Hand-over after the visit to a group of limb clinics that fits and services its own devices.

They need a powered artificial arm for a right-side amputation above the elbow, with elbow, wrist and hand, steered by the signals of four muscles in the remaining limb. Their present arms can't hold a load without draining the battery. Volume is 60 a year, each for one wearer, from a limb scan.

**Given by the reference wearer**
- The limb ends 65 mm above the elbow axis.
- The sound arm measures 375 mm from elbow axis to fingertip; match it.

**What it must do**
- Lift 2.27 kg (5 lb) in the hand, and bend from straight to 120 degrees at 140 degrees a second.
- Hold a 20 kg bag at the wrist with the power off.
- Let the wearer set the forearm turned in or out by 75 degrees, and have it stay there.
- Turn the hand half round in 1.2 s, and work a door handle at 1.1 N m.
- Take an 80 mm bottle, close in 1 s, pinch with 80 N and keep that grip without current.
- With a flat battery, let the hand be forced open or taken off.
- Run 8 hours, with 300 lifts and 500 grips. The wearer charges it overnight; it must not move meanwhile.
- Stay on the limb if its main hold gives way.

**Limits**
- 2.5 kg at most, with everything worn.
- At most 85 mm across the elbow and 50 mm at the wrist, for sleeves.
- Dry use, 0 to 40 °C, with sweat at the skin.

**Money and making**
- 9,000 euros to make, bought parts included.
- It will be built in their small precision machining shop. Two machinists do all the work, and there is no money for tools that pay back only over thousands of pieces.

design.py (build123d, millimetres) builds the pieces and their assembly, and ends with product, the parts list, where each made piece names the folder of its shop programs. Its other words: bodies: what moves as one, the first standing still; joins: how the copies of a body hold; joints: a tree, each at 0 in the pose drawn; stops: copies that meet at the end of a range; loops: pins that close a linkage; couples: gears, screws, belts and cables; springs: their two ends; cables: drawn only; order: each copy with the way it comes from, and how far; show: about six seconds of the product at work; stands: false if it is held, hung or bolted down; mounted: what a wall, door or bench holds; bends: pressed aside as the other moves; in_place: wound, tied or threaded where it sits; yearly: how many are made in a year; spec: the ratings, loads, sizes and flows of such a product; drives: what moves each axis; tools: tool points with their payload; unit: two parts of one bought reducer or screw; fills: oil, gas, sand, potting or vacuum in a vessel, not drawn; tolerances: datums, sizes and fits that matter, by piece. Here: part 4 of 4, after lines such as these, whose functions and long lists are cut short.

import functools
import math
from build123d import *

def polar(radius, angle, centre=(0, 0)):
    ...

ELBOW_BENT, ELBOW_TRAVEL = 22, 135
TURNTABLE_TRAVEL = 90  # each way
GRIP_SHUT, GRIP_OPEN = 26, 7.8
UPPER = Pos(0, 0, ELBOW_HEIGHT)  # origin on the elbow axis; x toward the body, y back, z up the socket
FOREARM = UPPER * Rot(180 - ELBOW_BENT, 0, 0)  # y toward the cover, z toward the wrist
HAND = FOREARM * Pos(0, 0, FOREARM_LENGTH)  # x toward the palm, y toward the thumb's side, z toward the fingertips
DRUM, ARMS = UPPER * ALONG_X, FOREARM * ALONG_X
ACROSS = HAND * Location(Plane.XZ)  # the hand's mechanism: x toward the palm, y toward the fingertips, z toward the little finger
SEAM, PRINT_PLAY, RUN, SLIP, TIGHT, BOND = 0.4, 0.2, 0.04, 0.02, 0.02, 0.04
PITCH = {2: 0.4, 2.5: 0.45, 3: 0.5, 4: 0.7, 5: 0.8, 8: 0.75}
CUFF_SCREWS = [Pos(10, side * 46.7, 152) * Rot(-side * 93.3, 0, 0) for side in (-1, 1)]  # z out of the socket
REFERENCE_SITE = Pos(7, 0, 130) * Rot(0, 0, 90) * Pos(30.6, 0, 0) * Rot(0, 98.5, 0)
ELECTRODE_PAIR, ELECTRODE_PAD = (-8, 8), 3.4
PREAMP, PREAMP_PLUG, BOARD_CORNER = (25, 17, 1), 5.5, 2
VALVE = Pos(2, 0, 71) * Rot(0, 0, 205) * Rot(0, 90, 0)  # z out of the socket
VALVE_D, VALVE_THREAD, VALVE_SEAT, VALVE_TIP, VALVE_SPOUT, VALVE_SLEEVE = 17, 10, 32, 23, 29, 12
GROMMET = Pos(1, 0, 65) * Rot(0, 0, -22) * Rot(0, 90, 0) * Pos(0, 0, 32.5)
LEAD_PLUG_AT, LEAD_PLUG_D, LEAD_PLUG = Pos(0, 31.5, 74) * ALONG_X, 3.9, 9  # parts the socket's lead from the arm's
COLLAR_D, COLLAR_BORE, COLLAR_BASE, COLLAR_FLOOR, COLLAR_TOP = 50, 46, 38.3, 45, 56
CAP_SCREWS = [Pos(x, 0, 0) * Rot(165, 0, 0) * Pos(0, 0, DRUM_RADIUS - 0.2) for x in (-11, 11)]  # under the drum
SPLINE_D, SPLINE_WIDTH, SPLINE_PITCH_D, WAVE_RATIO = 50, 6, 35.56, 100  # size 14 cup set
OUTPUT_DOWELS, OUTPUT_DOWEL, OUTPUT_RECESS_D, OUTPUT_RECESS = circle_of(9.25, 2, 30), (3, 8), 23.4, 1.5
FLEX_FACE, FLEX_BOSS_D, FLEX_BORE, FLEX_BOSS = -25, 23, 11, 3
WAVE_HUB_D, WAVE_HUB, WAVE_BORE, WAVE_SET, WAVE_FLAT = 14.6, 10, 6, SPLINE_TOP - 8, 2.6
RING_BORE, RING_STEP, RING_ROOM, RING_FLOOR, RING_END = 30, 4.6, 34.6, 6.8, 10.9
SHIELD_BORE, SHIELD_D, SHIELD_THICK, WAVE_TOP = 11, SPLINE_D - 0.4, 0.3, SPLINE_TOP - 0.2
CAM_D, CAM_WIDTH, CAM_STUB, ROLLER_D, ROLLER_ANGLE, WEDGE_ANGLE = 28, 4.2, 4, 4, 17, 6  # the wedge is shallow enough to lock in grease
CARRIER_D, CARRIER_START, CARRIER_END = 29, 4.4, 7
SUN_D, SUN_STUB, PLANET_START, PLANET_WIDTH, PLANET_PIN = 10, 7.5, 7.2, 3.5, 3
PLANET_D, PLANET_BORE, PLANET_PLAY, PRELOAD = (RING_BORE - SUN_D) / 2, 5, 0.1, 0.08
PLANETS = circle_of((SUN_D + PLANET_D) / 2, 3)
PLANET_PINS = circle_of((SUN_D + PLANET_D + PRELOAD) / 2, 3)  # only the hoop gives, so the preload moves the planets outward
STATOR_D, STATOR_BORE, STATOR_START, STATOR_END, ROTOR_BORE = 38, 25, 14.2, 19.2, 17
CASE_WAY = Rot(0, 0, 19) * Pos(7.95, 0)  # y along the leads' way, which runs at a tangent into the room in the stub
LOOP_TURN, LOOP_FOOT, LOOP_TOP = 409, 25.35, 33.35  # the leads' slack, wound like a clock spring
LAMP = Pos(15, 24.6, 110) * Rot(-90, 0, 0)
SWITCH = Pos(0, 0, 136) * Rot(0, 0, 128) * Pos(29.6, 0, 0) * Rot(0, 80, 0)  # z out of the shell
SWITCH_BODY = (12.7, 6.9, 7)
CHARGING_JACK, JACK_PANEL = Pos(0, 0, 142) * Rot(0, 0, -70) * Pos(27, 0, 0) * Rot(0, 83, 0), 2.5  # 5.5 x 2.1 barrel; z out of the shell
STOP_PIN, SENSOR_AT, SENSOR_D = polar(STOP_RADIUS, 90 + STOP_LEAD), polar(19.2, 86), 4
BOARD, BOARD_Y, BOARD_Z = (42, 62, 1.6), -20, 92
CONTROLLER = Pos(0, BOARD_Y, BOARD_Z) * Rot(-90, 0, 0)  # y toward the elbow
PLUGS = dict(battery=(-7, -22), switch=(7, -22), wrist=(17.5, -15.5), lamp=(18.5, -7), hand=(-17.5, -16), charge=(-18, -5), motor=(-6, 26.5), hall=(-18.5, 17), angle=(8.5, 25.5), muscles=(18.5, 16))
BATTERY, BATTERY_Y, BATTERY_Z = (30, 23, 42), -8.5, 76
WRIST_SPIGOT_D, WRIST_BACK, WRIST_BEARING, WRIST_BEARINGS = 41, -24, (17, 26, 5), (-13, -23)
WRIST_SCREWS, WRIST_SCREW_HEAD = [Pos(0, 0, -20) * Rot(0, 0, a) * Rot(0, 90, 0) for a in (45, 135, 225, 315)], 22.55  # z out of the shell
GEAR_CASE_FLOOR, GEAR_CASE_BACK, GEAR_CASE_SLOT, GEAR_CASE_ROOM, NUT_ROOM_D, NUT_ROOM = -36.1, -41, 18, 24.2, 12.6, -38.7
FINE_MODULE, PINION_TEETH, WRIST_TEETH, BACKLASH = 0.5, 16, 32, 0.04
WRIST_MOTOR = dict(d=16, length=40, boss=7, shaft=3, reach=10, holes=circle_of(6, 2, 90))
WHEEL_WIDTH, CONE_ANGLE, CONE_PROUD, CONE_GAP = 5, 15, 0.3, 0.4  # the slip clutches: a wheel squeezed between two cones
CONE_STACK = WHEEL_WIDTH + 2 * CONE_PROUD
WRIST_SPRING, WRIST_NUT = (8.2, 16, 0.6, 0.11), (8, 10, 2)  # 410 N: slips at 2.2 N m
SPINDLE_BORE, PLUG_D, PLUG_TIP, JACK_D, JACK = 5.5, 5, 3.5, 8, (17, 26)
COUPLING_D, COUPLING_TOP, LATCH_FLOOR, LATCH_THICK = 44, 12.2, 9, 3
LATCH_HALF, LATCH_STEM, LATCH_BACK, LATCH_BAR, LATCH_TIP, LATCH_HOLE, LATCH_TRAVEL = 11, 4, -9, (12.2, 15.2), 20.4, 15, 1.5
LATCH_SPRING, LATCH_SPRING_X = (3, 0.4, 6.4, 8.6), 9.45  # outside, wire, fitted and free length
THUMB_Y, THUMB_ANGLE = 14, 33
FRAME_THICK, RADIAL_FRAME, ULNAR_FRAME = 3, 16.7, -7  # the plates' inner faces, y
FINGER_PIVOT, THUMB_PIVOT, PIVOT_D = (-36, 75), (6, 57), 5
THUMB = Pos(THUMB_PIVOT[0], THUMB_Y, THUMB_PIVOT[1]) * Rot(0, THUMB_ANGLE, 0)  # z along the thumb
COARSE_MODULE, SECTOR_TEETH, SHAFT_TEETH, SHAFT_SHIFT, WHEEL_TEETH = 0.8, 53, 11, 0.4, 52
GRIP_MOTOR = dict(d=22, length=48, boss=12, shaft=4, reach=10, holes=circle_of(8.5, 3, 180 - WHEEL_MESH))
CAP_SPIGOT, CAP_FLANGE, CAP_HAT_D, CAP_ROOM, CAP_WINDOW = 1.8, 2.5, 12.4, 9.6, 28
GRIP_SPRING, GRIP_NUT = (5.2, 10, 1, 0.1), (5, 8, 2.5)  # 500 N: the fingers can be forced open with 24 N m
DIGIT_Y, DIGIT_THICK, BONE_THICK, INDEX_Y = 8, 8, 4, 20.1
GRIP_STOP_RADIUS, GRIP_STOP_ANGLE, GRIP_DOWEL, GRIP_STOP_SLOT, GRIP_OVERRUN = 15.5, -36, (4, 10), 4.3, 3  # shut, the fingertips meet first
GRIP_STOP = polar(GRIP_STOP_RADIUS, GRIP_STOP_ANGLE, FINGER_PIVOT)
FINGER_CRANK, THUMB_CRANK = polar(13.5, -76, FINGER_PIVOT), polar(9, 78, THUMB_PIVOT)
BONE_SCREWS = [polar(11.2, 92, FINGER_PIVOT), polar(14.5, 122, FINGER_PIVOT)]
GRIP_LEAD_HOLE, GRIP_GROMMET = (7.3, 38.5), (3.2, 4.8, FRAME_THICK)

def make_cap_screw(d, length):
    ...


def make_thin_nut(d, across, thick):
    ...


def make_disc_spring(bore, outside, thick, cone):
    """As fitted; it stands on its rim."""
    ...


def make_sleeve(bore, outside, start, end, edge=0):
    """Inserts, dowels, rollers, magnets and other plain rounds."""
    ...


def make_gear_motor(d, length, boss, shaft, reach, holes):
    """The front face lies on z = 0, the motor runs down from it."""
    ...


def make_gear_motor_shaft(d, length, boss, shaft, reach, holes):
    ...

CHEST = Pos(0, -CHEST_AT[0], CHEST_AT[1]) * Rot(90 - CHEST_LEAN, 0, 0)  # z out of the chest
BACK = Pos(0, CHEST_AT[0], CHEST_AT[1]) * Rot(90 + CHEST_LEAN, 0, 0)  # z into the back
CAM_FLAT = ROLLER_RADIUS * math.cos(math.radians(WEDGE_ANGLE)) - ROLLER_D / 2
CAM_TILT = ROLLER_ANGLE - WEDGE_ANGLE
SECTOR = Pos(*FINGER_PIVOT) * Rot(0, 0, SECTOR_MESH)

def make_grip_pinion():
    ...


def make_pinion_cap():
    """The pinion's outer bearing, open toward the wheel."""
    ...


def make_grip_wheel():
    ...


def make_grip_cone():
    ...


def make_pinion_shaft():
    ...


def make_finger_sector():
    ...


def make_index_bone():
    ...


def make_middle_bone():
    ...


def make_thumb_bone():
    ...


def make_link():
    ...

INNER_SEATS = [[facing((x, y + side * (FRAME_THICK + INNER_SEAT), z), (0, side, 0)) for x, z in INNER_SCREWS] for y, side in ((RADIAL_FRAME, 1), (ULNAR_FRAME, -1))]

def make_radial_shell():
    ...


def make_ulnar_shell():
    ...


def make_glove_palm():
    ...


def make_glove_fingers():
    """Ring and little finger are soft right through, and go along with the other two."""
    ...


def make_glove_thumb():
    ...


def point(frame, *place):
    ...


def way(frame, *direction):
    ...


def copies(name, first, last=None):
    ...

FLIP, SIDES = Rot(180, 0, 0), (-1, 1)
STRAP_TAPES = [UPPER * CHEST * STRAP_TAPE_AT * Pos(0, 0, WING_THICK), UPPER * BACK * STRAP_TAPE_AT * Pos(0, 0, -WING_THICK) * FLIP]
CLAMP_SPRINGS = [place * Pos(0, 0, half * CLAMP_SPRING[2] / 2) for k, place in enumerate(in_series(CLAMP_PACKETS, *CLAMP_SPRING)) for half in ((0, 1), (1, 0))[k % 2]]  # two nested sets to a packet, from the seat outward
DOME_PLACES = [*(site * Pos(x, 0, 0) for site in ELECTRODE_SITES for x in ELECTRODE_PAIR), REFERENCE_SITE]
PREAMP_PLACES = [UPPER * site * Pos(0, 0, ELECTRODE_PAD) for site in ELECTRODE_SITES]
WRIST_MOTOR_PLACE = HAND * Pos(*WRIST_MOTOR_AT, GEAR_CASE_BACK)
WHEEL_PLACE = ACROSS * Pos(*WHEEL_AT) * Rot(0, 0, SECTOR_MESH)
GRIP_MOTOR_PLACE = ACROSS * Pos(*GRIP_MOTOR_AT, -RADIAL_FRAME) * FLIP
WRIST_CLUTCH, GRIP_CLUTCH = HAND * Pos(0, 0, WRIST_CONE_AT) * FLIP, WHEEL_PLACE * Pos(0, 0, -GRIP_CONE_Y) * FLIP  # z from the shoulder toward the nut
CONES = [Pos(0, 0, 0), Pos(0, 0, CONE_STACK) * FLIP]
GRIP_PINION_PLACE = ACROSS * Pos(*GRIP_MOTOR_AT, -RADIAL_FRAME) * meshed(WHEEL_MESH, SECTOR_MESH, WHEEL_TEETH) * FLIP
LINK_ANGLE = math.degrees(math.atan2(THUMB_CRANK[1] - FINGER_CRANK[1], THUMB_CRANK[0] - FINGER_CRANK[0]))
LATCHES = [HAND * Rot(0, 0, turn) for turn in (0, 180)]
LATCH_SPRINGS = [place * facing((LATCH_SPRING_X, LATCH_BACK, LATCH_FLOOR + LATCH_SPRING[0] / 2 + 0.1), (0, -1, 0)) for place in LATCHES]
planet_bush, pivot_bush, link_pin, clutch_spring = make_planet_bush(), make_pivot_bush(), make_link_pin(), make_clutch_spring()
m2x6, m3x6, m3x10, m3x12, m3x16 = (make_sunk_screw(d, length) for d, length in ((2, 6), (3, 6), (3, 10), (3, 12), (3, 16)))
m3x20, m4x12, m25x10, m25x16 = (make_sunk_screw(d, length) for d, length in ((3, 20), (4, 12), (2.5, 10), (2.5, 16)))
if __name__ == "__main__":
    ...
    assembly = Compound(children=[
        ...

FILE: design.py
        GRIP_MOTOR_PLACE * make_gear_motor(**GRIP_MOTOR),  # Grip motor-1
        GRIP_PINION_PLACE * make_gear_motor_shaft(**GRIP_MOTOR),  # Grip motor shaft-1
        GRIP_MOTOR_PLACE * Pos(*GRIP_MOTOR["holes"][0], FRAME_THICK) * m2x6,  # Grip motor screw-1
        GRIP_MOTOR_PLACE * make_pinion_cap(),  # Pinion cap-1
        *[GRIP_MOTOR_PLACE * Pos(x, y, FRAME_THICK + CAP_FLANGE) * make_cap_screw(2, 8) for x, y in GRIP_MOTOR["holes"][1:]],  # Pinion cap screw
        GRIP_PINION_PLACE * make_grip_pinion(),  # Grip pinion-1
        WHEEL_PLACE * make_pinion_shaft(),  # Pinion shaft-1
        *[GRIP_CLUTCH * place * make_grip_cone() for place in CONES],  # Grip cone
        GRIP_CLUTCH * Pos(0, 0, CONE_PROUD) * make_grip_wheel(),  # Grip wheel-1
        GRIP_CLUTCH * Pos(0, 0, CONE_STACK) * make_disc_spring(*GRIP_SPRING),  # Grip spring-1
        GRIP_CLUTCH * Pos(0, 0, CONE_STACK + sum(GRIP_SPRING[2:])) * make_thin_nut(*GRIP_NUT),  # Grip nut-1
        ACROSS * SECTOR * make_finger_sector(),  # Finger sector-1
        ACROSS * Pos(*GRIP_STOP, 0.2 - RADIAL_FRAME - FRAME_THICK) * make_sleeve(0, GRIP_DOWEL[0], 0, GRIP_DOWEL[1], 0.4),  # Grip stop-1
        *[ACROSS * Pos(x, y) * pivot_bush for x, y in (FINGER_PIVOT, THUMB_PIVOT)],  # Pivot bush
        ACROSS * make_index_bone(),  # Index bone-1
        ACROSS * make_middle_bone(),  # Middle bone-1
        *[ACROSS * Pos(x, y, -INDEX_Y - BONE_THICK) * FLIP * m3x20 for x, y in BONE_SCREWS],  # Bone screw
        ACROSS * make_thumb_bone(),  # Thumb bone-1
        ACROSS * Pos(*FINGER_CRANK, 0.1 - DIGIT_Y) * Rot(0, 0, LINK_ANGLE) * make_link(),  # Link-1
        *[ACROSS * Pos(x, y) * link_pin for x, y in (FINGER_CRANK, THUMB_CRANK)],  # Link pin
        HAND * make_radial_shell(),  # Radial shell-1
        HAND * make_ulnar_shell(),  # Ulnar shell-1
        *[HAND * seat * m2x6 for seats in INNER_SEATS for seat in seats],  # Inner hand screw
        HAND * make_glove_palm(),  # Glove palm-1
        HAND * make_glove_fingers(),  # Glove fingers-1
        HAND * make_glove_thumb(),  # Glove thumb-1
    ])


# ---------------------------------------------------------------- product
def made(name, material, finish, **more):
    return {name: {"folder": name.lower().replace(" ", "_"), "material": material, "finish": finish, **more}}


def bought(what, *names, **more):
    return {name: {"bought": what, **more} for name in names}


def motor_threads(motor):
    return [{"male": False, "d": 2, "pitch": PITCH[2], "from": [x, y, 0], "to": [x, y, -4]} for x, y in motor["holes"]]


def hinge(name, on, moves, frame, at=(0, 0, 0), axis=(0, 0, 1), **more):
    return {"name": name, "type": "hinge", "on": on, "moves": moves, "at": point(frame, *at), "axis": way(frame, *axis), **more}


def put(pieces, frame, direction, travel, **more):
    return {"put": [pieces] if isinstance(pieces, str) else pieces, "from": way(frame, *direction), "travel": travel, **more}


def group(name, first, *steps):
    return {"group": name, "steps": [{"put": [first] if isinstance(first, str) else first}, *steps]}


def bearing(name, k=1):
    return [f"{name} bearing outer-{k}", f"{name} bearing inner-{k}"]


def lead(d, colour, *runs):
    """Each run is a body, its frame, and points in that frame."""
    return {"d": d, "finish": f"{colour} rubber", "through": [[name, point(frame, *p)] for name, frame, *points in runs for p in points]}


def at_plug(name, x=0, y=0):
    """A lead's last points, down to its pin on the controller."""
    return ("forearm", FOREARM * CONTROLLER * Pos(*PLUGS[name]), (x, y, 8), (x, y, BOARD[2] + 1))


def into_plug(name, x):
    """The same for a header that lies toward the wrist."""
    return ("forearm", FOREARM * CONTROLLER * Pos(*PLUGS[name]), (x, -9, 4.4), (x, 0, BOARD[2] + 1.6))


def past_elbow(radius, layer=0):
    """Once round inside the stub, climbing to the inner arm's face, then along it and down through its slot."""
    steps, start = 11, DRUM * CASE_WAY * Pos(-CASE_WAY.position.length, 0, layer)
    turns = [start * Rot(0, 0, -LOOP_TURN * k / steps) for k in range(steps + 1)]
    climb = lambda k: LOOP_FOOT + (LOOP_TOP - LOOP_FOOT) * (1 - math.cos(math.pi * k / steps)) / 2
    return [("elbow", start, (radius, 4.5, LOOP_FOOT)), *(("elbow" if k < steps / 2 else "forearm", turn, (radius, 0, climb(k))) for k, turn in enumerate(turns)),
            ("forearm", turns[-1], *((radius, -along, z) for along, z in ((6, LOOP_TOP), (13, LOOP_TOP), (19, 33.3), (24, 31), (28, 27.8), (31.5, 25.7), (36, 24.4))))]


def from_stator(radius, layer):
    return ("elbow", DRUM * CASE_WAY * Pos(radius - CASE_WAY.position.length, 0), (0, 14.2 + layer, STATOR_END + 3.8), (0, 9.5, LOOP_FOOT - 0.2 + layer))


PLUS_X, MINUS_X, PLUS_Y, MINUS_Y, PLUS_Z, MINUS_Z = (1, 0, 0), (-1, 0, 0), (0, 1, 0), (0, -1, 0), (0, 0, 1), (0, 0, -1)
TAN, GLOVE, CLOTH, BLACK, BRIGHT = "#c8946e paint", "#b98662 plastic", "#1c1b22 plastic", "black anodised aluminium", "aluminium"
AL, AL_HARD, STEEL, RACE, STAINLESS, BRONZE = "aluminium 6061-T6", "aluminium 7075-T6", "alloy steel 42CrMo4", "bearing steel 100Cr6", "stainless steel 303", "phosphor bronze"
CASED = "case-hardening steel 16MnCr5"
STRAIN_WAVE = "strain wave gear, size 14 high-torque cup set, 100:1"
POLES = [("black", -1), ("red", 1)]
PLANET_BODIES = [f"planet {k + 1}" for k in range(len(PLANETS))]
LATCH_BODIES, RELEASES = ["latch 1", "latch 2"], ["release 1", "release 2"]

product = {
    "name": "Powered above-elbow prosthesis",
    "yearly": 60,
    "stands": False,
    "mounted": ["Inner socket-1"],  # worn: suction and the chest strap hold it on the limb
    "pieces": {
        **made("Cuff front", "fabric", CLOTH), **made("Cuff back", "fabric", CLOTH), **made("Underarm panel", "fabric", CLOTH), **made("Shoulder panel", "fabric", CLOTH), **made("Wing", "fabric", CLOTH),
        **made("Chest strap", "fabric", CLOTH), **made("Back strap", "fabric", CLOTH), **made("Buckle tab", "fabric", CLOTH),
        **made("Outer socket", "PA12", TAN), **made("Inner socket", "PA12", "#e6d8c4 paint"), **made("Electrode", "stainless steel 316", "stainless steel"),
        **made("Preamplifier", "FR4", "green plastic"), **made("Controller", "FR4", "green plastic"),
        **made("Socket collar", AL, BRIGHT), **made("Turntable bush", "acetal (POM)", "white plastic"), **made("Friction band", "acetal (POM)", "white plastic"),
        **made("Clamp ring", AL_HARD, BRIGHT), **made("Turntable post", AL_HARD, BRIGHT), **made("Retainer", AL_HARD, BRIGHT),
        **made("Elbow housing", AL_HARD, BRIGHT), **made("Elbow cap", "PA12", TAN), **made("Output hub", AL_HARD, BRIGHT), **made("Clamp plate", STAINLESS, "stainless steel"),
        **made("Wave shaft", CASED, "steel"), **made("Clutch spring", "spring steel", "steel"), **made("Planet carrier", STAINLESS, "stainless steel"), **made("Planet", RACE, "steel"),
        **made("Planet bush", BRONZE, "bronze"), **made("Lead bush", "PA12", "white plastic"),
        **made("Planet pin", STEEL, "steel"), **made("Clutch ring", CASED, "steel"), **made("Ring washer", "stainless steel 304", "stainless steel"),
        **made("Drive ring", RACE, "steel"), **made("Motor case", AL_HARD, BRIGHT), **made("Sun", RACE, "steel"), **made("Grease shield", "stainless steel 304", "stainless steel"),
        **made("Rotor shaft", STEEL, "steel"), **made("Rotor spindle", STAINLESS, "stainless steel"),
        **made("Outer arm", AL_HARD, BLACK), **made("Inner arm", AL_HARD, BLACK), **made("Bridge", AL, BLACK),
        **made("Forearm shell", "PA12", TAN, inside="black paint"), **made("Outer ear", "PA12", TAN), **made("Inner ear", "PA12", TAN), **made("Forearm cover", "PA12", TAN),
        **made("Wrist housing", AL, BRIGHT), **made("Bearing spacer", AL, BRIGHT), **made("Wrist spindle", AL_HARD, BRIGHT), **made("Gear case", AL, BRIGHT),
        **made("Wrist wheel", CASED, "steel"), **made("Wrist pinion", CASED, "steel"), **made("Bearing plate", AL, BRIGHT), **made("Pinion bush", BRONZE, "bronze"), **made("Wrist cone", BRONZE, "bronze"),
        **made("Coupling collar", AL_HARD, BLACK), **made("Latch", "stainless steel 304", "stainless steel"), **made("Latch spring", "spring steel", "steel"), **made("Release button", "PA12", TAN),
        **made("Hand base", AL, BLACK), **made("Radial frame", AL_HARD, BRIGHT), **made("Ulnar frame", AL_HARD, BRIGHT), **made("Shaft bush", BRONZE, "bronze"), **made("Pivot bush", BRONZE, "bronze"),
        **made("Grip pinion", CASED, "steel"), **made("Grip wheel", CASED, "steel"), **made("Pinion shaft", CASED, "steel"), **made("Finger sector", CASED, "steel"),
        **made("Wheel bush", BRONZE, "bronze"), **made("Grip cone", BRONZE, "bronze"), **made("Pinion cap", BRONZE, "bronze"), **made("Radial shell", "PA12", "white plastic"), **made("Ulnar shell", "PA12", "white plastic"),
        **made("Index bone", AL_HARD, BRIGHT), **made("Middle bone", AL_HARD, BRIGHT), **made("Thumb bone", AL_HARD, BRIGHT), **made("Link", CASED, "steel"), **made("Link pin", STEEL, "steel"),
        **made("Glove palm", "silicone", GLOVE), **made("Glove fingers", "silicone", GLOVE), **made("Glove thumb", "silicone", GLOVE),
        **bought("side-release buckle for 38 mm webbing", "Buckle socket", "Buckle plug", material="acetal (POM)", finish="black plastic"),
        **bought("suction socket valve M10 x 1 with release button", "Suction valve", material="acetal (POM)", finish="black plastic", grams=4,
                 threads=[{"male": True, "d": VALVE_THREAD, "pitch": 1, "from": [0, 0, VALVE_SEAT], "to": [0, 0, VALVE_TIP]}]),
        **bought("valve seat M10 x 1 with sealing lip, for bonding in", "Valve seat", material="brass", grams=2,
                 threads=[{"male": False, "d": VALVE_THREAD, "pitch": 1, "from": [0, 0, VALVE_SPOUT], "to": [0, 0, VALVE_TIP - 1]}]),
        **bought("rubber grommet 5 x 8 x 1.5, slit", "Grommet", material="rubber", finish="black rubber"), **bought("rubber grommet 3.2 x 4.8 x 3", "Frame grommet", material="rubber", finish="black rubber"),
        **bought("hook and loop tape 25 mm, 90 long", "Strap hook", "Strap loop", material="fabric", finish=CLOTH, grams=0.8),
        **bought("wide washer 3.2 x 15 x 1, stainless", "Cuff washer", material="steel"),
        **bought("nano circular connector 3.9 mm, 8 poles, screened", "Lead plug", "Lead jack", material="brass", grams=0.4),
        **bought("three nested disc springs 6 x 3.2 x 0.3, 360 N", "Friction spring", material="spring steel", grams=0.14, flexible=True), **bought("ORING 32x1.5", "Ring cushion"),
        **bought(STRAIN_WAVE, "Circular spline", material="steel", grams=45), **bought(STRAIN_WAVE, "Flexspline", material="steel", grams=18),
        **bought(STRAIN_WAVE, "Wave generator", material="steel", grams=27,
                 threads=[{"male": False, "d": 3, "pitch": PITCH[3], "from": [*polar(WAVE_HUB_D / 2, a), WAVE_SET], "to": [*polar(WAVE_BORE / 2, a), WAVE_SET]} for a in (0, 90)]),
        **bought("frameless brushless motor 38 x 5, 12 V 40 W, with Hall sensors", "Elbow stator", material="steel", finish="copper", grams=30),
        **bought("frameless brushless motor 38 x 5, 12 V 40 W, with Hall sensors", "Elbow rotor", material="steel", grams=9),
        **bought("planetary gear motor 16 mm, 7 V 3 W, 50 rpm, with backlock brake", "Wrist motor", material="steel", grams=34, threads=motor_threads(WRIST_MOTOR)),
        **bought("planetary gear motor 16 mm, 7 V 3 W, 50 rpm, with backlock brake", "Wrist motor shaft", material="steel", grams=1),
        **bought("coreless planetary gear motor 22 mm, 9 V 8 W, 111:1, with backlock brake", "Grip motor", material="steel", grams=100, threads=motor_threads(GRIP_MOTOR)),
        **bought("coreless planetary gear motor 22 mm, 9 V 8 W, 111:1, with backlock brake", "Grip motor shaft", material="steel", grams=1),
        **bought("sealed thin-section ball bearing 6808, 40 x 52 x 7", "Output bearing outer", "Output bearing inner", material="steel", grams=16),
        **bought("sealed thin-section ball bearing 6705, 25 x 32 x 4", "Arm bearing outer", "Arm bearing inner", material="steel", grams=3.5),
        **bought("BEARING 685", "Wave bearing outer", "Wave bearing inner"), **bought("BEARING 684", "Rotor bearing outer", "Rotor bearing inner"),
        **bought("BEARING 6803", "Wrist bearing outer", "Wrist bearing inner"), **bought("bearing roller 4 x 4, hardened", "Clutch roller", material="steel"),
        **bought("shaft circlip DIN 471 17 x 1, groove 16.2 x 1.1", "Circlip", material="spring steel", flexible=True),
        **bought("ring magnet 33 x 38 x 1, magnetised across", "Magnet ring", material="steel", grams=2),
        **bought("Hall angle sensor 4 mm, 3.3 V", "Angle sensor", material="plastic", finish="black plastic", grams=0.3),
        **bought("coaxial wrist plug, 2 poles, 3 A", "Coaxial plug", material="brass", grams=5), **bought("coaxial wrist jack, 2 poles, 3 A", "Coaxial jack", material="brass", grams=2),
        **bought("lithium polymer battery 11.1 V 0.85 Ah, 10 C, three cells 703040, with protection and thermistor", "Battery", material="plastic", finish="blue plastic", grams=62),
        **bought("changeover slide switch 6 A 28 V", "Power switch", material="plastic", finish="black plastic", grams=2), **bought("LED 3", "Status lamp", finish="green plastic"),
        **bought("JACK 5.5x2.1", "Charging jack"), **bought("ISO4035 M8x1", "Jack nut"), **bought("ISO4035 M5", "Grip nut"),
        **bought("thin panel nut M8x0.75, hexagon 10, 2 thick, brass", "Wrist nut", material="brass", grams=0.7,
                 threads=[{"male": False, "d": WRIST_NUT[0], "pitch": PITCH[8], "from": [0, 0, 0], "to": [0, 0, WRIST_NUT[2]]}]),
        **bought("disc spring DIN 2093 B, 16 x 8.2 x 0.6, 410 N", "Wrist spring", material="spring steel", grams=0.7, flexible=True),
        **bought("two nested disc springs DIN 2093 A, 10 x 5.2 x 0.5, 650 N", "Grip spring", material="spring steel", grams=0.45, flexible=True),
        **bought("hardened dowel pin 2 m6 x 6, steel, ISO 8734", "Plate dowel", material="steel"), **bought("hardened dowel pin 4 m6 x 10, steel, ISO 8734", "Grip stop", material="steel"),
        **bought("ISO10642 M2x8", "Wrist motor screw"), **bought("ISO4762 M2x8", "Pinion cap screw"),
        **bought("ISO10642 M2x6", "Cap screw", "Ear screw", "Inner hand screw", "Grip motor screw"), **bought("ISO10642 M2.5x10", "Lower cover screw"),
        **bought("ISO10642 M2.5x16", "Upper cover screw", "Coupling screw"), **bought("ISO10642 M3x6", "Socket screw", "Tail screw", "Wrist screw"),
        **bought("ISO10642 M3x10", "Retainer screw", "Bridge screw", "Frame screw"), **bought("ISO10642 M3x12", "Anchor screw"),
        **bought("ISO10642 M3x16", "Shell screw"), **bought("ISO10642 M3x20", "Bone screw"), **bought("ISO10642 M4x12", "Post screw"),
        **bought("ISO4762 M2x5", "Board screw"), **bought("ISO4762 M2.5x25", "Gear case screw"), **bought("ISO4762 M3x16", "Output screw"), **bought("ISO7380 M3x20", "Friction screw"), **bought("ISO7380 M3x6", "Cuff screw"), **bought("ISO4762 M3x30", "Case screw"),
        **bought("ISO4762 M4x5", "Turntable stop"), **bought("ISO4026 M3x4", "Set screw"), **bought("ISO4035 M3", "Electrode nut"), **bought("ORING 3x1.5", "Electrode seal"),
        **bought("INSERT M2x4", "Board insert"), **bought("INSERT M2.5x4", "Cover insert"), **bought("INSERT M3x4", "Socket insert", "Cuff insert"),
        **bought("hardened dowel pin 3 m6 x 8, steel, ISO 8734", "Output dowel", material="steel"), **bought("hardened dowel pin 5 m6 x 30, steel, ISO 8734", "Pivot pin", material="steel"),
        **bought("hardened dowel pin 5 m6 x 10, steel, ISO 8734", "Stop pin", material="steel"), **bought("ISO2338 2.5x6", "Release pin"),
    },
    "bodies": {
        "socket": ["Inner socket-1", "Outer socket-1"],
        "elbow": ["Turntable post-1", "Turntable stop-1", *copies("Post screw", 4), "Retainer-1", *copies("Retainer screw", 3), "Lead bush-1", "Elbow housing-1", *copies("Elbow cap", 2), *copies("Cap screw", 4),
                  "Output bearing outer-1", "Circular spline-1", "Grease shield-1", "Clutch ring-1", "Drive ring-1", *copies("Ring cushion", 2), "Ring washer-1", "Motor case-1", *copies("Case screw", 6),
                  "Elbow stator-1", "Rotor spindle-1", *copies("Rotor bearing inner", 2), "Magnet ring-1", "Arm bearing inner-1"],
        "wave": ["Wave shaft-1", "Wave generator-1", "Wave bearing inner-1", *copies("Set screw", 2), *copies("Clutch roller", 4), *copies("Clutch spring", 2), "Planet carrier-1",
                 *copies("Release pin", 4), *copies("Planet pin", 3)],
        **{name: parts for name, *parts in zip(PLANET_BODIES, copies("Planet", 3), copies("Planet bush", 3))},
        "rotor": ["Rotor shaft-1", "Sun-1", "Elbow rotor-1", *copies("Rotor bearing outer", 2)],
        "forearm": ["Output hub-1", "Output bearing inner-1", "Flexspline-1", "Clamp plate-1", *copies("Output screw", 6), "Wave bearing outer-1", "Arm bearing outer-1", "Outer arm-1", "Inner arm-1",
                    "Stop pin-1", *copies("Output dowel", 2), "Angle sensor-1", "Bridge-1", *copies("Bridge screw", 2), "Forearm shell-1", *copies("Shell screw", 2), *copies("Tail screw", 2), "Outer ear-1", "Inner ear-1",
                    *copies("Ear screw", 4), *copies("Board insert", 4), "Controller-1", *copies("Board screw", 4), "Power switch-1", "Forearm cover-1", "Battery-1", "Status lamp-1", "Cover insert-1",
                    "Upper cover screw-1", "Lower cover screw-1", "Wrist housing-1", *copies("Wrist screw", 4), *copies("Wrist bearing outer", 2), "Bearing spacer-1", "Gear case-1", *copies("Gear case screw", 3), "Wrist motor-1",
                    *copies("Wrist motor screw", 2), "Coaxial plug-1", "Bearing plate-1", *copies("Plate dowel", 2), *copies("Pinion bush", 2), "Charging jack-1", "Jack nut-1"],
        "wrist pinion": ["Wrist pinion-1", "Wrist motor shaft-1"],
        "hand": ["Wrist spindle-1", *copies("Wrist bearing inner", 2), "Circlip-1", "Wrist wheel-1", *copies("Wrist cone", 2), *copies("Wrist spring", 2), "Wrist nut-1", "Coupling collar-1",
                 *copies("Latch spring", 2), "Hand base-1", "Coaxial jack-1", *copies("Coupling screw", 4), "Radial frame-1", "Ulnar frame-1", "Frame grommet-1", *copies("Frame screw", 4), "Wheel bush-1",
                 "Shaft bush-1", *copies("Pivot pin", 2), "Grip motor-1", "Grip motor screw-1", "Pinion cap-1", *copies("Pinion cap screw", 2), "Radial shell-1", "Ulnar shell-1",
                 *copies("Inner hand screw", 4), "Glove palm-1"],
        **{name: parts for name, *parts in zip(LATCH_BODIES, copies("Latch", 2), copies("Release button", 2))},
        "grip pinion": ["Grip pinion-1", "Grip motor shaft-1"],
        "grip wheel": ["Pinion shaft-1", "Grip wheel-1", *copies("Grip cone", 2), "Grip spring-1", "Grip nut-1"],
        "fingers": ["Finger sector-1", "Grip stop-1", "Pivot bush-1", "Index bone-1", "Middle bone-1", *copies("Bone screw", 2), "Link pin-1", "Glove fingers-1"],
        "thumb": ["Thumb bone-1", "Pivot bush-2", "Link pin-2", "Glove thumb-1"],
        "link": ["Link-1"],
    },
    # Screws and nuts in metal go on with medium thread locker, the friction screw with a nylon patch
    "joins": [
        # Hook and loop holds the straps on the wings, so that their length can be set; two screws hold the cuff on the socket, and let it come off for washing
        *([a, b, "sew"] for a, b in (("Cuff front-1", "Cuff back-1"), *((f"{a} panel-1", f"Cuff {b}-1") for a in ("Underarm", "Shoulder") for b in ("front", "back")),
                                     ("Wing-1", "Shoulder panel-1"), ("Wing-2", "Shoulder panel-1"), ("Strap loop-1", "Wing-1"), ("Strap loop-2", "Wing-2"),
                                     ("Strap hook-1", "Chest strap-1"), ("Strap hook-2", "Back strap-1"),
                                     ("Buckle tab-1", "Chest strap-1"), ("Buckle tab-2", "Back strap-1"))),
        ["Buckle tab-1", "Buckle socket-1", "sew"], ["Buckle tab-2", "Buckle plug-1", "sew"],

        # The pinions are bonded only against sliding off their flats
        *([a, b, "glue"] for a, b in (("Socket collar-1", "Outer socket-1"), ("Ring washer-1", "Clutch ring-1"), ("Elbow stator-1", "Motor case-1"),
                                      ("Magnet ring-1", "Motor case-1"), ("Lead bush-1", "Retainer-1"), ("Valve seat-1", "Inner socket-1"), ("Elbow rotor-1", "Rotor shaft-1"), ("Angle sensor-1", "Inner arm-1"),
                                      ("Wave bearing inner-1", "Wave shaft-1"), ("Arm bearing inner-1", "Motor case-1"),  # these shafts go in blind, where a press would load the balls
                                      *((ring, "Rotor spindle-1") for ring in copies("Rotor bearing inner", 2)),
                                      ("Power switch-1", "Forearm shell-1"), ("Status lamp-1", "Forearm cover-1"), ("Coaxial plug-1", "Gear case-1"), ("Coaxial jack-1", "Hand base-1"),
                                      ("Wrist pinion-1", "Wrist motor shaft-1"), ("Grip pinion-1", "Grip motor shaft-1"), *zip(copies("Release button", 2), copies("Latch", 2)),
                                      ("Glove fingers-1", "Index bone-1"), ("Glove fingers-1", "Middle bone-1"), ("Glove thumb-1", "Thumb bone-1"))),
        # The inserts are melted in; the glove's cuff is stretched on
        *([a, b, "press"] for many, b in ((["Turntable bush-1"], "Socket collar-1"), (copies("Socket insert", 4), "Inner socket-1"), (copies("Cuff insert", 2), "Outer socket-1"),
                                          (["Output bearing outer-1"], "Elbow housing-1"), (["Output bearing inner-1"], "Output hub-1"), (["Wave bearing outer-1"], "Clamp plate-1"),
                                          ([*copies("Release pin", 4), *copies("Planet pin", 3)], "Planet carrier-1"),
                                          (["Rotor spindle-1"], "Motor case-1"), (copies("Output dowel", 2), "Output hub-1"), ([*copies("Rotor bearing outer", 2), "Sun-1"], "Rotor shaft-1"),
                                          (["Arm bearing outer-1", "Stop pin-1"], "Inner arm-1"), ([*copies("Board insert", 4), "Cover insert-1"], "Forearm shell-1"),
                                          (copies("Wrist bearing outer", 2), "Wrist housing-1"), (copies("Wrist bearing inner", 2), "Wrist spindle-1"),
                                          (["Pinion bush-1"], "Bearing plate-1"), (["Pinion bush-2", *copies("Plate dowel", 2)], "Gear case-1"),
                                          (["Wheel bush-1", *copies("Pivot pin", 2)], "Radial frame-1"), (["Shaft bush-1"], "Ulnar frame-1"), (["Pivot bush-1", "Link pin-1", "Grip stop-1"], "Finger sector-1"),
                                          (["Pivot bush-2", "Link pin-2"], "Thumb bone-1"), (["Glove palm-1"], "Hand base-1")) for a in many),
        ["Clamp ring-1", "Friction band-1", "clamp"], ["Circlip-1", "Wrist spindle-1", "snap"], ["Grommet-1", "Outer socket-1", "snap"], ["Frame grommet-1", "Ulnar frame-1", "snap"],
        *([half, "Outer socket-1", "snap"] for half in ("Lead plug-1", "Lead jack-1")),
        *([bush, planet, "press"] for bush, planet in zip(copies("Planet bush", 3), copies("Planet", 3))),
    ],
    "joints": [
        hinge("turntable", "socket", "elbow", UPPER, (0, 0, COLLAR_FLOOR), range=[-TURNTABLE_TRAVEL, TURNTABLE_TRAVEL], holds_by=["Friction band-1", "Turntable post-1"]),
        hinge("elbow", "elbow", "forearm", UPPER, axis=MINUS_X, range=[-ELBOW_BENT, ELBOW_TRAVEL - ELBOW_BENT]),
        hinge("wave", "elbow", "wave", UPPER, axis=MINUS_X),
        *(hinge(name, "wave", name, DRUM, (x, y, PLANET_START), MINUS_Z) for name, (x, y) in zip(PLANET_BODIES, PLANETS)),
        hinge("rotor", "wave", "rotor", DRUM, (0, 0, STATOR_START), MINUS_Z),  # its bearings sit on the motor case's spindle, on the same axis
        hinge("wrist", "forearm", "hand", HAND, (0, 0, WRIST_BEARINGS[0])),
        hinge("wrist pinion", "forearm", "wrist pinion", WRIST_MOTOR_PLACE),
        *({"name": name, "type": "slide", "on": "hand", "moves": latch, "at": point(place, 0, 0, LATCH_FLOOR + LATCH_THICK / 2), "axis": way(place, *MINUS_Y), "range": [0, LATCH_TRAVEL]}
          for name, latch, place in zip(RELEASES, LATCH_BODIES, LATCHES)),
        hinge("grip", "hand", "fingers", ACROSS, FINGER_PIVOT, MINUS_Z, range=[-GRIP_OPEN, GRIP_SHUT]),
        hinge("grip wheel", "hand", "grip wheel", WHEEL_PLACE, axis=MINUS_Z),
        hinge("grip pinion", "hand", "grip pinion", GRIP_MOTOR_PLACE),
        hinge("thumb", "hand", "thumb", ACROSS, THUMB_PIVOT),
        hinge("link", "fingers", "link", ACROSS, (*FINGER_CRANK, -DIGIT_Y)),
    ],
    "loops": [{"between": ["link", "thumb"], "at": point(ACROSS, *THUMB_CRANK, -DIGIT_Y), "axis": way(ACROSS, *PLUS_Z)}],
    "stops": [*({"joint": "turntable", "at": side * TURNTABLE_TRAVEL, "between": ["Turntable stop-1", "Socket collar-1"]} for side in SIDES),
              *({"joint": "elbow", "at": at - ELBOW_BENT, "between": ["Stop pin-1", "Motor case-1"]} for at in (0, ELBOW_TRAVEL)),
              {"joint": "grip", "at": -GRIP_OPEN, "between": ["Grip stop-1", "Radial frame-1"]},
              *({"joint": name, "at": 0, "between": [latch, "Wrist spindle-1"]} for name, latch in zip(RELEASES, copies("Latch", 2))),
              *({"joint": name, "at": LATCH_TRAVEL, "between": [button, "Coupling collar-1"]} for name, button in zip(RELEASES, copies("Release button", 2)))],
    "couples": [
        {"follows": "wave", "drive": "elbow", "ratio": -WAVE_RATIO, "between": ["Wave generator-1", "Flexspline-1"], "unit": True},
        *({"follows": name, "drive": "wave", "ratio": -RING_BORE / PLANET_D, "between": [planet, "Drive ring-1"], "friction": True} for name, planet in zip(PLANET_BODIES, copies("Planet", 3))),
        {"follows": "rotor", "drive": "planet 1", "ratio": -PLANET_D / SUN_D, "between": ["Sun-1", "Planet-1"], "friction": True},  # seen from the carrier: 4:1 in all; the drive ring is the spring that presses them
        {"follows": "wrist pinion", "drive": "wrist", "ratio": -WRIST_TEETH / PINION_TEETH, "between": ["Wrist pinion-1", "Wrist wheel-1"]},
        {"follows": "grip wheel", "drive": "grip", "ratio": -SECTOR_TEETH / SHAFT_TEETH, "between": ["Pinion shaft-1", "Finger sector-1"]},
        {"follows": "grip pinion", "drive": "grip wheel", "ratio": -WHEEL_TEETH / PINION_TEETH, "between": ["Grip pinion-1", "Grip wheel-1"]},
    ],
    "springs": [{"copy": name, "from": [latch, point(place, 0, 0, 0)], "to": ["hand", point(place, 0, 0, LATCH_SPRING[2])]} for name, latch, place in zip(copies("Latch spring", 2), LATCH_BODIES, LATCH_SPRINGS)],
    "bends": [["Glove palm-1", "Glove fingers-1"], ["Glove palm-1", "Glove thumb-1"]],
    # Clutch and planets share one room; a grease with friction-lowering additives would let both slip
    "fills": [{"in": "Clutch ring-1", "of": "traction grease NLGI 2, cycloaliphatic base oil, free of MoS2, graphite, PTFE and EP additives", "litres": 0.001}],
    "drives": [
        {"joint": "elbow", "by": ["Elbow stator-1", "Elbow rotor-1"], "rated": 10, "peak": 15, "speed": 140, "brake": True},  # the brake is the roller clutch, which holds 50 N m
        {"joint": "wrist", "by": ["Wrist motor-1", "Wrist motor shaft-1"], "rated": 1.1, "peak": 1.6, "speed": 150, "brake": True},
        {"joint": "grip", "by": ["Grip motor-1", "Grip motor shaft-1"], "rated": 9, "peak": 20, "speed": 40, "brake": True},
    ],
    "tools": [{"on": "Glove palm-1", "at": point(HAND, 0, THUMB_Y, 115), "payload_kg": 2.27}],
    # Rails: battery 11.1 V, 7 A peak, through the slide switch, a 7 A fuse and a shunt (6 A limit) to all three bridges; 3.3 V, 150 mA at most, from a step-down converter for logic, sensors and preamplifiers.
    # Eight hours take at most 0.42 Ah for these and 0.33 Ah for 300 lifts and 500 grips, of the 0.81 Ah that the battery gives before the elbow refuses to bend.
    # Charging: a 12.6 V 0.4 A lithium charger in the jack, through a resetting fuse and a diode; the switch joins it to the battery only while the arm is off.
    # Elbow motor: three MOSFET half bridges (5.5 A peak) and three Hall inputs, by the motor loom. Its roller clutch holds the load without current.
    # Wrist motor (0.8 A) and grip motor (2.5 A): one H-bridge chip each, pulsed down to 7 and 9 V, off in reset, with its own current limit. Both have a backlock.
    # The grip motor's lead passes the coaxial plug and jack. The grip has no sensor: it runs until it stalls on the work or on its stop.
    # Four preamplifiers and the reference electrode: four analogue inputs, by the electrode lead, whose loop outside the socket is slack for taking the inner socket out; its plug passes bush and grommet.
    # Elbow angle sensor, battery voltage and battery thermistor: one analogue input each. Below 10.8 V at rest the elbow opens but doesn't bend. Status lamp: one output. The slide switch stops all drives.
    # The leads cross the elbow in a loose turn, which opens and closes by a third as it bends, and are held in the inner arm's slot. The angle sensor is zeroed at the straight stop.
    "cables": [
        *(lead(1.2, colour, ("socket", a, (x, PREAMP_PLUG, PREAMP[2] + 1), (x, 9, 4), (3 * x, 14, 0)), ("socket", UPPER * Pos(7, 0, 130 - 7 * x) * Rot(0, 0, turn), (36.5, 0, 0)),
               ("socket", b, (3 * x, -14, 0), (x, -9, 4), (x, -PREAMP_PLUG, PREAMP[2] + 1)))
          for a, b, turn in zip(PREAMP_PLACES, PREAMP_PLACES[1:], (90, 180, 270)) for colour, x in (("red", 1.3), ("grey", -1.3))),
        lead(1.2, "green", ("socket", UPPER * REFERENCE_SITE, (0, -2, ELECTRODE_PAD + 1.5), (0, -9, 4)), ("socket", PREAMP_PLACES[0], (2, 11, 4), (3.5, 3, 6), (2, -2, 5), (1, -PREAMP_PLUG, PREAMP[2] + 1))),  # on pin 5, behind its resistor
        lead(2.4, "black", ("socket", PREAMP_PLACES[3], (0, PREAMP_PLUG, PREAMP[2] + 1.4), (7, 7.5, 4), (17, 8, 2)), ("socket", UPPER, (34, -23.2, 100), (27.5, -24, 88), (16, -24.5, 79.5), (8.6, -20.3, 69.5), (11.8, -11.8, 64), (20.2, -8.7, 65.2)),
             ("socket", UPPER * GROMMET, (-1.2, 0, -4), (-1.2, 0, 5)), ("socket", UPPER, (49, -18, 63), (65, -20, 52), (72, -20, 38), (66, -20, 26), (56, -20, 24), (47, -19, 36), (46, -18, 53)),
             ("socket", UPPER * GROMMET, (1.2, 0, 5), (1.2, 0, -4)), ("socket", UPPER, (21, -1, 65), (24, 13, 69), (21, 26, 73), (14, 31, 74)), ("socket", UPPER * LEAD_PLUG_AT, (0, 0, LEAD_PLUG))),  # screened, eight cores
        lead(2, "black", ("socket", UPPER * LEAD_PLUG_AT, (0, 0, -LEAD_PLUG)), ("socket", UPPER, (-15, 29, 73.5), (-21, 19, 70), (-17, 8, 66), (-8, 2.5, 62.6), (-2.2, 0.5, 59.8)),
             ("elbow", UPPER, (0.4, 0, 53), (-0.4, 0, 44), (-0.9, 0, 35.5), (1.4, 0, 29.9), (7, 0, 27.4), (13, 0, 27.4), (18, 0.2, 27.3), (23.2, 0.8, 24.6)),
             ("elbow", DRUM * CASE_WAY, (1.35, 18, LOOP_FOOT - 0.2), (1.35, 11, LOOP_FOOT - 0.15)), *past_elbow(9.3), ("forearm", FOREARM, (22, -3.6, 48), (19.5, -2.5, 60), (18.6, -3.6, 69), (18.5, -8, 74.4)), at_plug("muscles")),
        *(lead(1.3, "blue", from_stator(*lane), *past_elbow(*lane), ("forearm", FOREARM, (21.5 + lane[1], 5.5 - lane[0], 45), (14 + lane[1], 5.5 - lane[0], 54.5), (x + 0.5, 5.5 - lane[0], 62.5), (x - 5, -6, 65)), at_plug("motor", x))
          for x, lane in ((-3, (7.55, -0.68)), (0, (7.55, 0.68)), (3, (6.2, 0.68)))),  # the phases, 0.5 mm2 each
        lead(1.2, "grey", from_stator(6.2, -0.68), *past_elbow(6.2, -0.68), ("forearm", FOREARM, (20, -0.5, 45), (11, 0.5, 55.5), (-6, 0, 62), (-16, -4, 71)), at_plug("hall")),
        lead(1.2, "grey", ("forearm", ARMS, (SENSOR_AT[0] - 1.3, SENSOR_AT[1] + 1.4, LOOP_TOP - 0.5), (-2, 23.4, 32.3), (-2.6, 27.6, 29.2)), ("forearm", FOREARM, (24.6, -1.5, 35), (19.5, -3.8, 46), (12.5, -4, 60)), at_plug("angle")),
        *(lead(1.6, colour, ("forearm", FOREARM, (x - 7, -2, BATTERY_Z + BATTERY[2]), (x - 7, -2, 124), (x - 7, -4.2, 129), (x - 7, -8.8, 130.8), (x - 7, -13.5, 128.8)), into_plug("battery", x)) for colour, x in (("red", 3), ("white", 0), ("black", -3))),
        *(lead(1.6, colour, ("forearm", FOREARM * SWITCH, (3.5 * k, 0, -SWITCH_BODY[2] - 3), (3.5 * k, 0, -15)), ("forearm", FOREARM, (x + 1, -3, 134 - 2 * k), (x + 6, -12, 131.5 - k)), into_plug("switch", x))
          for colour, k, x in (("red", -1, 3), ("red", 0, -3), ("yellow", 1, 0))),
        *(lead(1, colour, ("forearm", FOREARM * CHARGING_JACK, (0, 1.5 * side, -13), (0, 1.5 * side, -17)), ("forearm", FOREARM, (-3, -3 + side, 138), (-14, -3 + side, 130), (-19.5, -3 + side, 118), (-19.5, -5 + side, 103 - side)),
               at_plug("charge", y=side)) for colour, side in POLES),
        *(lead(0.7, colour, ("forearm", FOREARM * LAMP, (1.27 * side, 0, -4), (1.5 + side, 0, -6.5), (3.8 + 0.6 * side, 0, -9.3)), ("forearm", FOREARM, (19.5 + side, 8, 110), (19.5 + side, -3, 104)), at_plug("lamp", y=-0.5 * side))
          for colour, side in POLES),
        *(lead(1, colour, ("forearm", WRIST_MOTOR_PLACE, (4 * side, 0, -WRIST_MOTOR["length"] - 2), (1 + 3.5 * side, 0, -47)), ("forearm", FOREARM, (18.5 + 0.6 * side, -3, 122), (18, -6, 111 + side)), at_plug("wrist", y=-side))
          for colour, side in POLES),
        *(lead(1.1, colour, ("forearm", HAND, (1.3 * side, 0, GEAR_CASE_BACK - 4), (side - 1, 0, -53), (side - 13, -7, -77)), ("forearm", FOREARM, (side - 19, -7, 125), (-18.5, -7, 113 - side)), at_plug("hand", y=side))
          for colour, side in POLES),
        *(lead(1.1, colour, ("hand", HAND, (1.5 * side, 0, JACK[1] + 2), (1.9 + 0.7 * side, 0, 31.6), (5.5 + 0.7 * side, -0.6, 36.4)),
               ("hand", ACROSS * Pos(*GRIP_LEAD_HOLE), (0.7 * side, 0, 6), (0.7 * side, 0, 12), (0, 4 - side, 21), (-1.2, 7 - 1.5 * side, 28.5)),
               ("hand", GRIP_MOTOR_PLACE, (10.4, 2.2 * side - 3.6, -GRIP_MOTOR["length"] - 0.8), (side * GRIP_MOTOR["d"] / 4, -0.9, -GRIP_MOTOR["length"] - 1))) for colour, side in POLES),
    ],
    "order": [
        group("output", "Output hub-1", put(copies("Output dowel", 2), DRUM, MINUS_Z, 10), put(bearing("Output"), DRUM, PLUS_Z, 20), put("Flexspline-1", DRUM, PLUS_Z, 30),
              group("clamp plate", "Clamp plate-1", put(bearing("Wave"), DRUM, PLUS_Z, 12)), put("@clamp plate", DRUM, PLUS_Z, 35),
              put("Outer arm-1", DRUM, MINUS_Z, 15), put(copies("Output screw", 6), DRUM, MINUS_Z, 22)),
        group("wave", "Wave shaft-1", put("Grease shield-1", DRUM, MINUS_Z, 30), put("Wave generator-1", DRUM, MINUS_Z, 30), put("Set screw-1", DRUM, PLUS_X, 15), put("Set screw-2", DRUM, PLUS_Y, 15)),
        *(group(name, planet, put(bush, DRUM, PLUS_Z, 8)) for name, planet, bush in zip(PLANET_BODIES, copies("Planet", 3), copies("Planet bush", 3))),
        group("carrier", "Planet carrier-1", put(copies("Release pin", 4), DRUM, MINUS_Z, 10), *(put(f"@{name}", DRUM, PLUS_Z, 10) for name in PLANET_BODIES), put(copies("Planet pin", 3), DRUM, PLUS_Z, 10)),
        group("drive ring", "Drive ring-1", put("Ring cushion-1", DRUM, MINUS_Z, 8), put("Ring cushion-2", DRUM, PLUS_Z, 8)),
        group("rotor", "Rotor shaft-1", put("Sun-1", DRUM, MINUS_Z, 8), put("Elbow rotor-1", DRUM, PLUS_Z, 15), put(bearing("Rotor", 1), DRUM, PLUS_Z, 15), put(bearing("Rotor", 2), DRUM, PLUS_Z, 15)),
        group("motor", "Motor case-1", put("Rotor spindle-1", DRUM, MINUS_Z, 35), put("Elbow stator-1", DRUM, MINUS_Z, 30), put("@rotor", DRUM, MINUS_Z, 30), put("Magnet ring-1", DRUM, PLUS_Z, 12)),
        group("inner arm", "Inner arm-1", put(bearing("Arm"), DRUM, MINUS_Z, 10), put("Stop pin-1", DRUM, MINUS_Z, 10), put("Angle sensor-1", DRUM, PLUS_Z, 10)),
        group("rotator", "Gear case-1", put(["Pinion bush-2", *copies("Plate dowel", 2)], HAND, PLUS_Z, 15), put("Coaxial plug-1", HAND, MINUS_Z, 70),
              put(["Wrist motor-1", "Wrist motor shaft-1"], HAND, MINUS_Z, 20), put(copies("Wrist motor screw", 2), HAND, PLUS_Z, 20)),
        group("bearing plate", "Bearing plate-1", put("Pinion bush-1", HAND, MINUS_Z, 8)),
        group("wrist", "Wrist housing-1", put(bearing("Wrist", 1), HAND, MINUS_Z, 25), put("Wrist spindle-1", HAND, PLUS_Z, 35), put("Bearing spacer-1", HAND, MINUS_Z, 30),
              put(bearing("Wrist", 2), HAND, MINUS_Z, 25), put("Circlip-1", HAND, MINUS_Z, 15), put("@bearing plate", HAND, MINUS_Z, 18),
              *(put(name, HAND, MINUS_Z, 15) for name in ("Wrist cone-1", "Wrist wheel-1", "Wrist cone-2", "Wrist pinion-1", *copies("Wrist spring", 2), "Wrist nut-1")), put("@rotator", HAND, MINUS_Z, 70),
              put(copies("Gear case screw", 3), HAND, MINUS_Z, 60)),
        group("shell", "Forearm shell-1", put(copies("Board insert", 4), FOREARM, PLUS_Y, 60), put("Cover insert-1", FOREARM, PLUS_Y, 15), put("Power switch-1", FOREARM * SWITCH, PLUS_Z, 15),
              put("Charging jack-1", FOREARM * CHARGING_JACK, PLUS_Z, 18), put("Jack nut-1", FOREARM * CHARGING_JACK, MINUS_Z, 12),
              put("@wrist", HAND, PLUS_Z, 75), *(put(name, HAND * place, PLUS_Z, 10) for name, place in zip(copies("Wrist screw", 4), WRIST_SCREWS))),
        group("cover", "Forearm cover-1", put("Status lamp-1", FOREARM, MINUS_Y, 45), put("Battery-1", FOREARM, PLUS_Z, 55)),
        group("arm", "Elbow housing-1",
              put("@output", DRUM, MINUS_Z, 35), put("Circular spline-1", DRUM, PLUS_Z, 40), put("@wave", DRUM, PLUS_Z, 55),
              put("Clutch ring-1", DRUM, PLUS_Z, 30), put(copies("Clutch roller", 4), DRUM, PLUS_Z, 30), put(copies("Clutch spring", 2), DRUM, PLUS_Z, 30), put("@carrier", DRUM, PLUS_Z, 30),
              put("@drive ring", DRUM, PLUS_Z, 25), put("Ring washer-1", DRUM, PLUS_Z, 20), put("@motor", DRUM, PLUS_Z, 35), put(copies("Case screw", 6), DRUM, PLUS_Z, 45),
              put("Turntable post-1", UPPER, PLUS_Z, 15), put(copies("Post screw", 4), UPPER, PLUS_Z, 35), put("Turntable stop-1", UPPER, PLUS_Z, 25),
              put("Elbow cap-1", UPPER, MINUS_Y, 40), put("Elbow cap-2", UPPER, PLUS_Y, 40),
              put(copies("Cap screw", 2), UPPER * CAP_SCREWS[0], PLUS_Z, 12), put(copies("Cap screw", 3, 4), UPPER * Rot(0, 0, 180) * CAP_SCREWS[0], PLUS_Z, 12),
              put("Bridge-1", DRUM, PLUS_Z, 20), put("Bridge screw-1", DRUM, MINUS_Z, 15), put("@inner arm", DRUM, PLUS_Z, 15), put("Bridge screw-2", DRUM, PLUS_Z, 15),
              put("@shell", FOREARM, PLUS_Z, 85),
              put(["Shell screw-1", "Tail screw-1"], DRUM, MINUS_Z, 22), put(["Shell screw-2", "Tail screw-2"], DRUM, PLUS_Z, 22),
              put("Outer ear-1", DRUM, MINUS_Z, 15), put(copies("Ear screw", 2), DRUM, MINUS_Z, 12), put("Inner ear-1", DRUM, PLUS_Z, 15), put(copies("Ear screw", 3, 4), DRUM, PLUS_Z, 12),
              {"put": ["Controller-1"], "path": [[round(length * v, 3) for v in way(FOREARM, *direction)] for direction, length in ((PLUS_Y, 16), (MINUS_Z, 5), (PLUS_Y, 45))]},
              put(copies("Board screw", 4), FOREARM, PLUS_Y, 60),
              put("@cover", FOREARM, PLUS_Y, 50), put(["Upper cover screw-1", "Lower cover screw-1"], FOREARM, PLUS_Y, 25)),
        group("fingers", "Finger sector-1", put("Grip stop-1", ACROSS, MINUS_Z, 10), put("Pivot bush-1", ACROSS, PLUS_Z, 15), put("Middle bone-1", ACROSS, PLUS_Z, 20), put("Index bone-1", ACROSS, MINUS_Z, 12), put(copies("Bone screw", 2), ACROSS, MINUS_Z, 25)),
        group("thumb", "Thumb bone-1", put("Pivot bush-2", ACROSS, PLUS_Z, 15)),
        group("digits", "Link-1", put("@fingers", ACROSS, MINUS_Z, 30), put("Link pin-1", ACROSS, PLUS_Z, 18), put("@thumb", ACROSS, MINUS_Z, 30), put("Link pin-2", ACROSS, PLUS_Z, 18)),
        *(group(name, latch, put(button, place, PLUS_Y, 10)) for name, latch, button, place in zip(LATCH_BODIES, copies("Latch", 2), copies("Release button", 2), LATCHES)),
        group("base", "Hand base-1", put("Coaxial jack-1", HAND, PLUS_Z, 20)),
        group("coupling", "Coupling collar-1", *(put(f"@{name}", HAND, PLUS_Z, 20) for name in LATCH_BODIES), put(copies("Latch spring", 2), HAND, PLUS_Z, 10), put("@base", HAND, PLUS_Z, 15), put(copies("Coupling screw", 4), HAND, MINUS_Z, 22)),
        group("ulnar frame", "Ulnar frame-1", put("Shaft bush-1", ACROSS, MINUS_Z, 8), put("Frame grommet-1", ACROSS, PLUS_Z, 8)),
        group("hand", "Radial frame-1", put("Wheel bush-1", ACROSS, PLUS_Z, 8), put(copies("Pivot pin", 2), ACROSS, PLUS_Z, 8), put(["Grip motor-1", "Grip motor shaft-1"], ACROSS, PLUS_Z, 40),
              put("Grip motor screw-1", ACROSS, MINUS_Z, 12), put("Grip pinion-1", ACROSS, MINUS_Z, 10), put("Pinion shaft-1", ACROSS, PLUS_Z, 65),
              *(put(name, ACROSS, MINUS_Z, 14) for name in ("Grip cone-1", "Grip wheel-1", "Grip cone-2", "Grip spring-1", "Grip nut-1", "Pinion cap-1")), put(copies("Pinion cap screw", 2), ACROSS, MINUS_Z, 16),
              put("@digits", ACROSS, PLUS_Z, 60), put("@coupling", HAND, MINUS_Z, 20), put(copies("Frame screw", 2), ACROSS, MINUS_Z, 15), put("@ulnar frame", ACROSS, PLUS_Z, 32),
              put(copies("Frame screw", 3, 4), ACROSS, PLUS_Z, 15), put("Glove thumb-1", HAND * THUMB, PLUS_Z, 100),
              put("Radial shell-1", HAND, PLUS_Y, 35), put(copies("Inner hand screw", 2), HAND, PLUS_Y, 20), put("Ulnar shell-1", HAND, MINUS_Y, 45), put(copies("Inner hand screw", 3, 4), HAND, MINUS_Y, 35),
              put("Glove palm-1", HAND, PLUS_Z, 140), put("Glove fingers-1", HAND, PLUS_Z, 85)),
        {"put": ["@hand"]}, put("@arm", HAND, MINUS_Z, 30, aside={name: [round(LATCH_TRAVEL * v, 3) for v in way(place, *MINUS_Y)] for kind in ("Latch", "Release button") for name, place in zip(copies(kind, 2), LATCHES)}),
        group("clamp", "Clamp ring-1", put("Friction band-1", UPPER, PLUS_Z, 15)),
        group("collar", "Socket collar-1", put("@clamp", UPPER, PLUS_Z, 15), put(copies("Anchor screw", 2), UPPER, MINUS_Z, 16), put("Turntable bush-1", UPPER, MINUS_Z, 12),
              *(put(name, UPPER, MINUS_X, 20) for name in copies("Friction spring", len(CLAMP_SPRINGS))), put("Friction screw-1", UPPER, MINUS_X, 25)),
        group("socket", "Outer socket-1", put("@collar", UPPER, PLUS_Z, 240), put("Grommet-1", UPPER * GROMMET, PLUS_Z, 10),
              *(put(name, place, PLUS_Z, 8) for name, place in zip(copies("Cuff insert", 2), CUFF_SCREWS))),
        put("@socket", UPPER, PLUS_Z, 22), put("Retainer-1", UPPER, PLUS_Z, 225), put(copies("Retainer screw", 3), UPPER, PLUS_Z, 230), put("Lead bush-1", UPPER, PLUS_Z, 245),
        {"put": ["Lead plug-1", "Lead jack-1"], "path": [[0, -12, 0], [0, 0, 205]]},
        group("inner socket", "Inner socket-1", put("Valve seat-1", VALVE, PLUS_Z, 12), put(copies("Socket insert", 4)[::2], UPPER, MINUS_Y, 10), put(copies("Socket insert", 4)[1::2], UPPER, PLUS_Y, 10),
              *({"put": [name], "path": [[round(12 * v, 3) for v in way(place, *MINUS_Z)], [10, 0, 170]]} for kind in ("Electrode seal", "Electrode") for name, place in zip(copies(kind, 9), DOME_PLACES)),
              *(put(name, place, PLUS_Z, 8) for name, place in zip(copies("Preamplifier", 4), PREAMP_PLACES)),
              *(put(name, place, PLUS_Z, 8) for name, place in zip(copies("Electrode nut", 9), DOME_PLACES))),
        put("@inner socket", UPPER, (0.06, 0, 1), 220), put(copies("Socket screw", 4)[::2], UPPER, MINUS_Y, 12), put(copies("Socket screw", 4)[1::2], UPPER, PLUS_Y, 12),
        put("Suction valve-1", VALVE, PLUS_Z, 25),
        put("Cuff front-1", UPPER, MINUS_Y, 70), put("Cuff back-1", UPPER, PLUS_Y, 70),
        *(put(f"{kind}-{k}", place, PLUS_Z, 12) for kind in ("Cuff washer", "Cuff screw") for k, place in enumerate(CUFF_SCREWS, 1)),
        put("Underarm panel-1", UPPER, PLUS_X, 30), put("Shoulder panel-1", UPPER, PLUS_X, 30),
        put("Wing-1", CHEST, PLUS_Z, 20), put("Wing-2", BACK, MINUS_Z, 20), *(put([f"Strap loop-{k}", f"Strap hook-{k}"], place, PLUS_Z, 15) for k, place in enumerate(STRAP_TAPES, 1)),
        put("Chest strap-1", CHEST, PLUS_Z, 80), put("Back strap-1", BACK, MINUS_Z, 80),
        put(["Buckle socket-1", "Buckle plug-1"], UPPER, PLUS_X, 20), {"put": copies("Buckle tab", 2), "in_place": "threaded"},
    ],
    "show": [
        {"move": {"elbow": -ELBOW_BENT + 4, "grip": GRIP_SHUT - 3}, "seconds": 0.7}, {"move": {"elbow": 15, "turntable": 12, "grip": -GRIP_OPEN}, "seconds": 0.9}, {"move": {"grip": 4}, "seconds": 0.5},
        {"move": {"elbow": 68, "turntable": 0}, "seconds": 0.9}, {"move": {"elbow": 108, "turntable": 35}, "seconds": 0.7}, {"move": {"wrist": -80}, "seconds": 0.7},
        {"move": {"wrist": 0, "elbow": 68, "turntable": -25}, "seconds": 0.9}, {"move": {"elbow": 0, "turntable": 0, "grip": 0}, "seconds": 0.9},
    ],
    "tolerances": {
        "Output hub": {"datums": [[0, FLEX_BOSS_D / 2 - 1, FLEX_FACE]],  # pilot and dowel holes are cut in one set-up
                       "features": [{"at": at, "position": 0.02} for at in ([(FLEX_BORE - SLIP) / 2, 0, FLEX_FACE + 1], *([x, y, FLEX_FACE - 1] for x, y in OUTPUT_DOWELS))]},
        "Planet carrier": {"datums": [[0, CARRIER_D / 4, CARRIER_END], [CAM_STUB / 2, 0, CARRIER_END - 1]], "features": [{"at": [x, y, CARRIER_END - 1], "position": 0.04} for x, y in PLANET_PINS]},
        # Ramps and race set the clutch's wedge angle
        "Wave shaft": {"datums": [[WAVE_BORE / 2 + 1, 0, WAVE_TOP], [(WAVE_BORE - SLIP) / 2, 0, WAVE_TOP - 1]],
                       "features": [{"at": [*polar(CAM_FLAT, end + side * CAM_TILT), CAM_WIDTH / 2], "place": 0.01, "ra": 0.4} for end in (0, 180) for side in SIDES]},
        "Clutch ring": {"features": [{"at": [RING_BORE / 2, 0, CAM_WIDTH / 2], "size": "JS6", "position": 0.02, "ra": 0.4}]},
        # These three tracks set the hoop's preload
        "Sun": {"features": [{"at": [SUN_D / 2, 0, RING_END - 1], "size": "js6", "ra": 0.2}]},
        "Planet": {"features": [{"at": [(PLANET_D + PRELOAD) / 2, 0, PLANET_WIDTH / 2], "size": "js6", "ra": 0.2}]},
        "Drive ring": {"features": [{"at": [RING_BORE / 2, 0, RING_END - 1], "size": "JS6", "ra": 0.2}]},
    },
    "spec": {"grams": 2200,
             "volts": 11.1, "run_hours": 8},
}
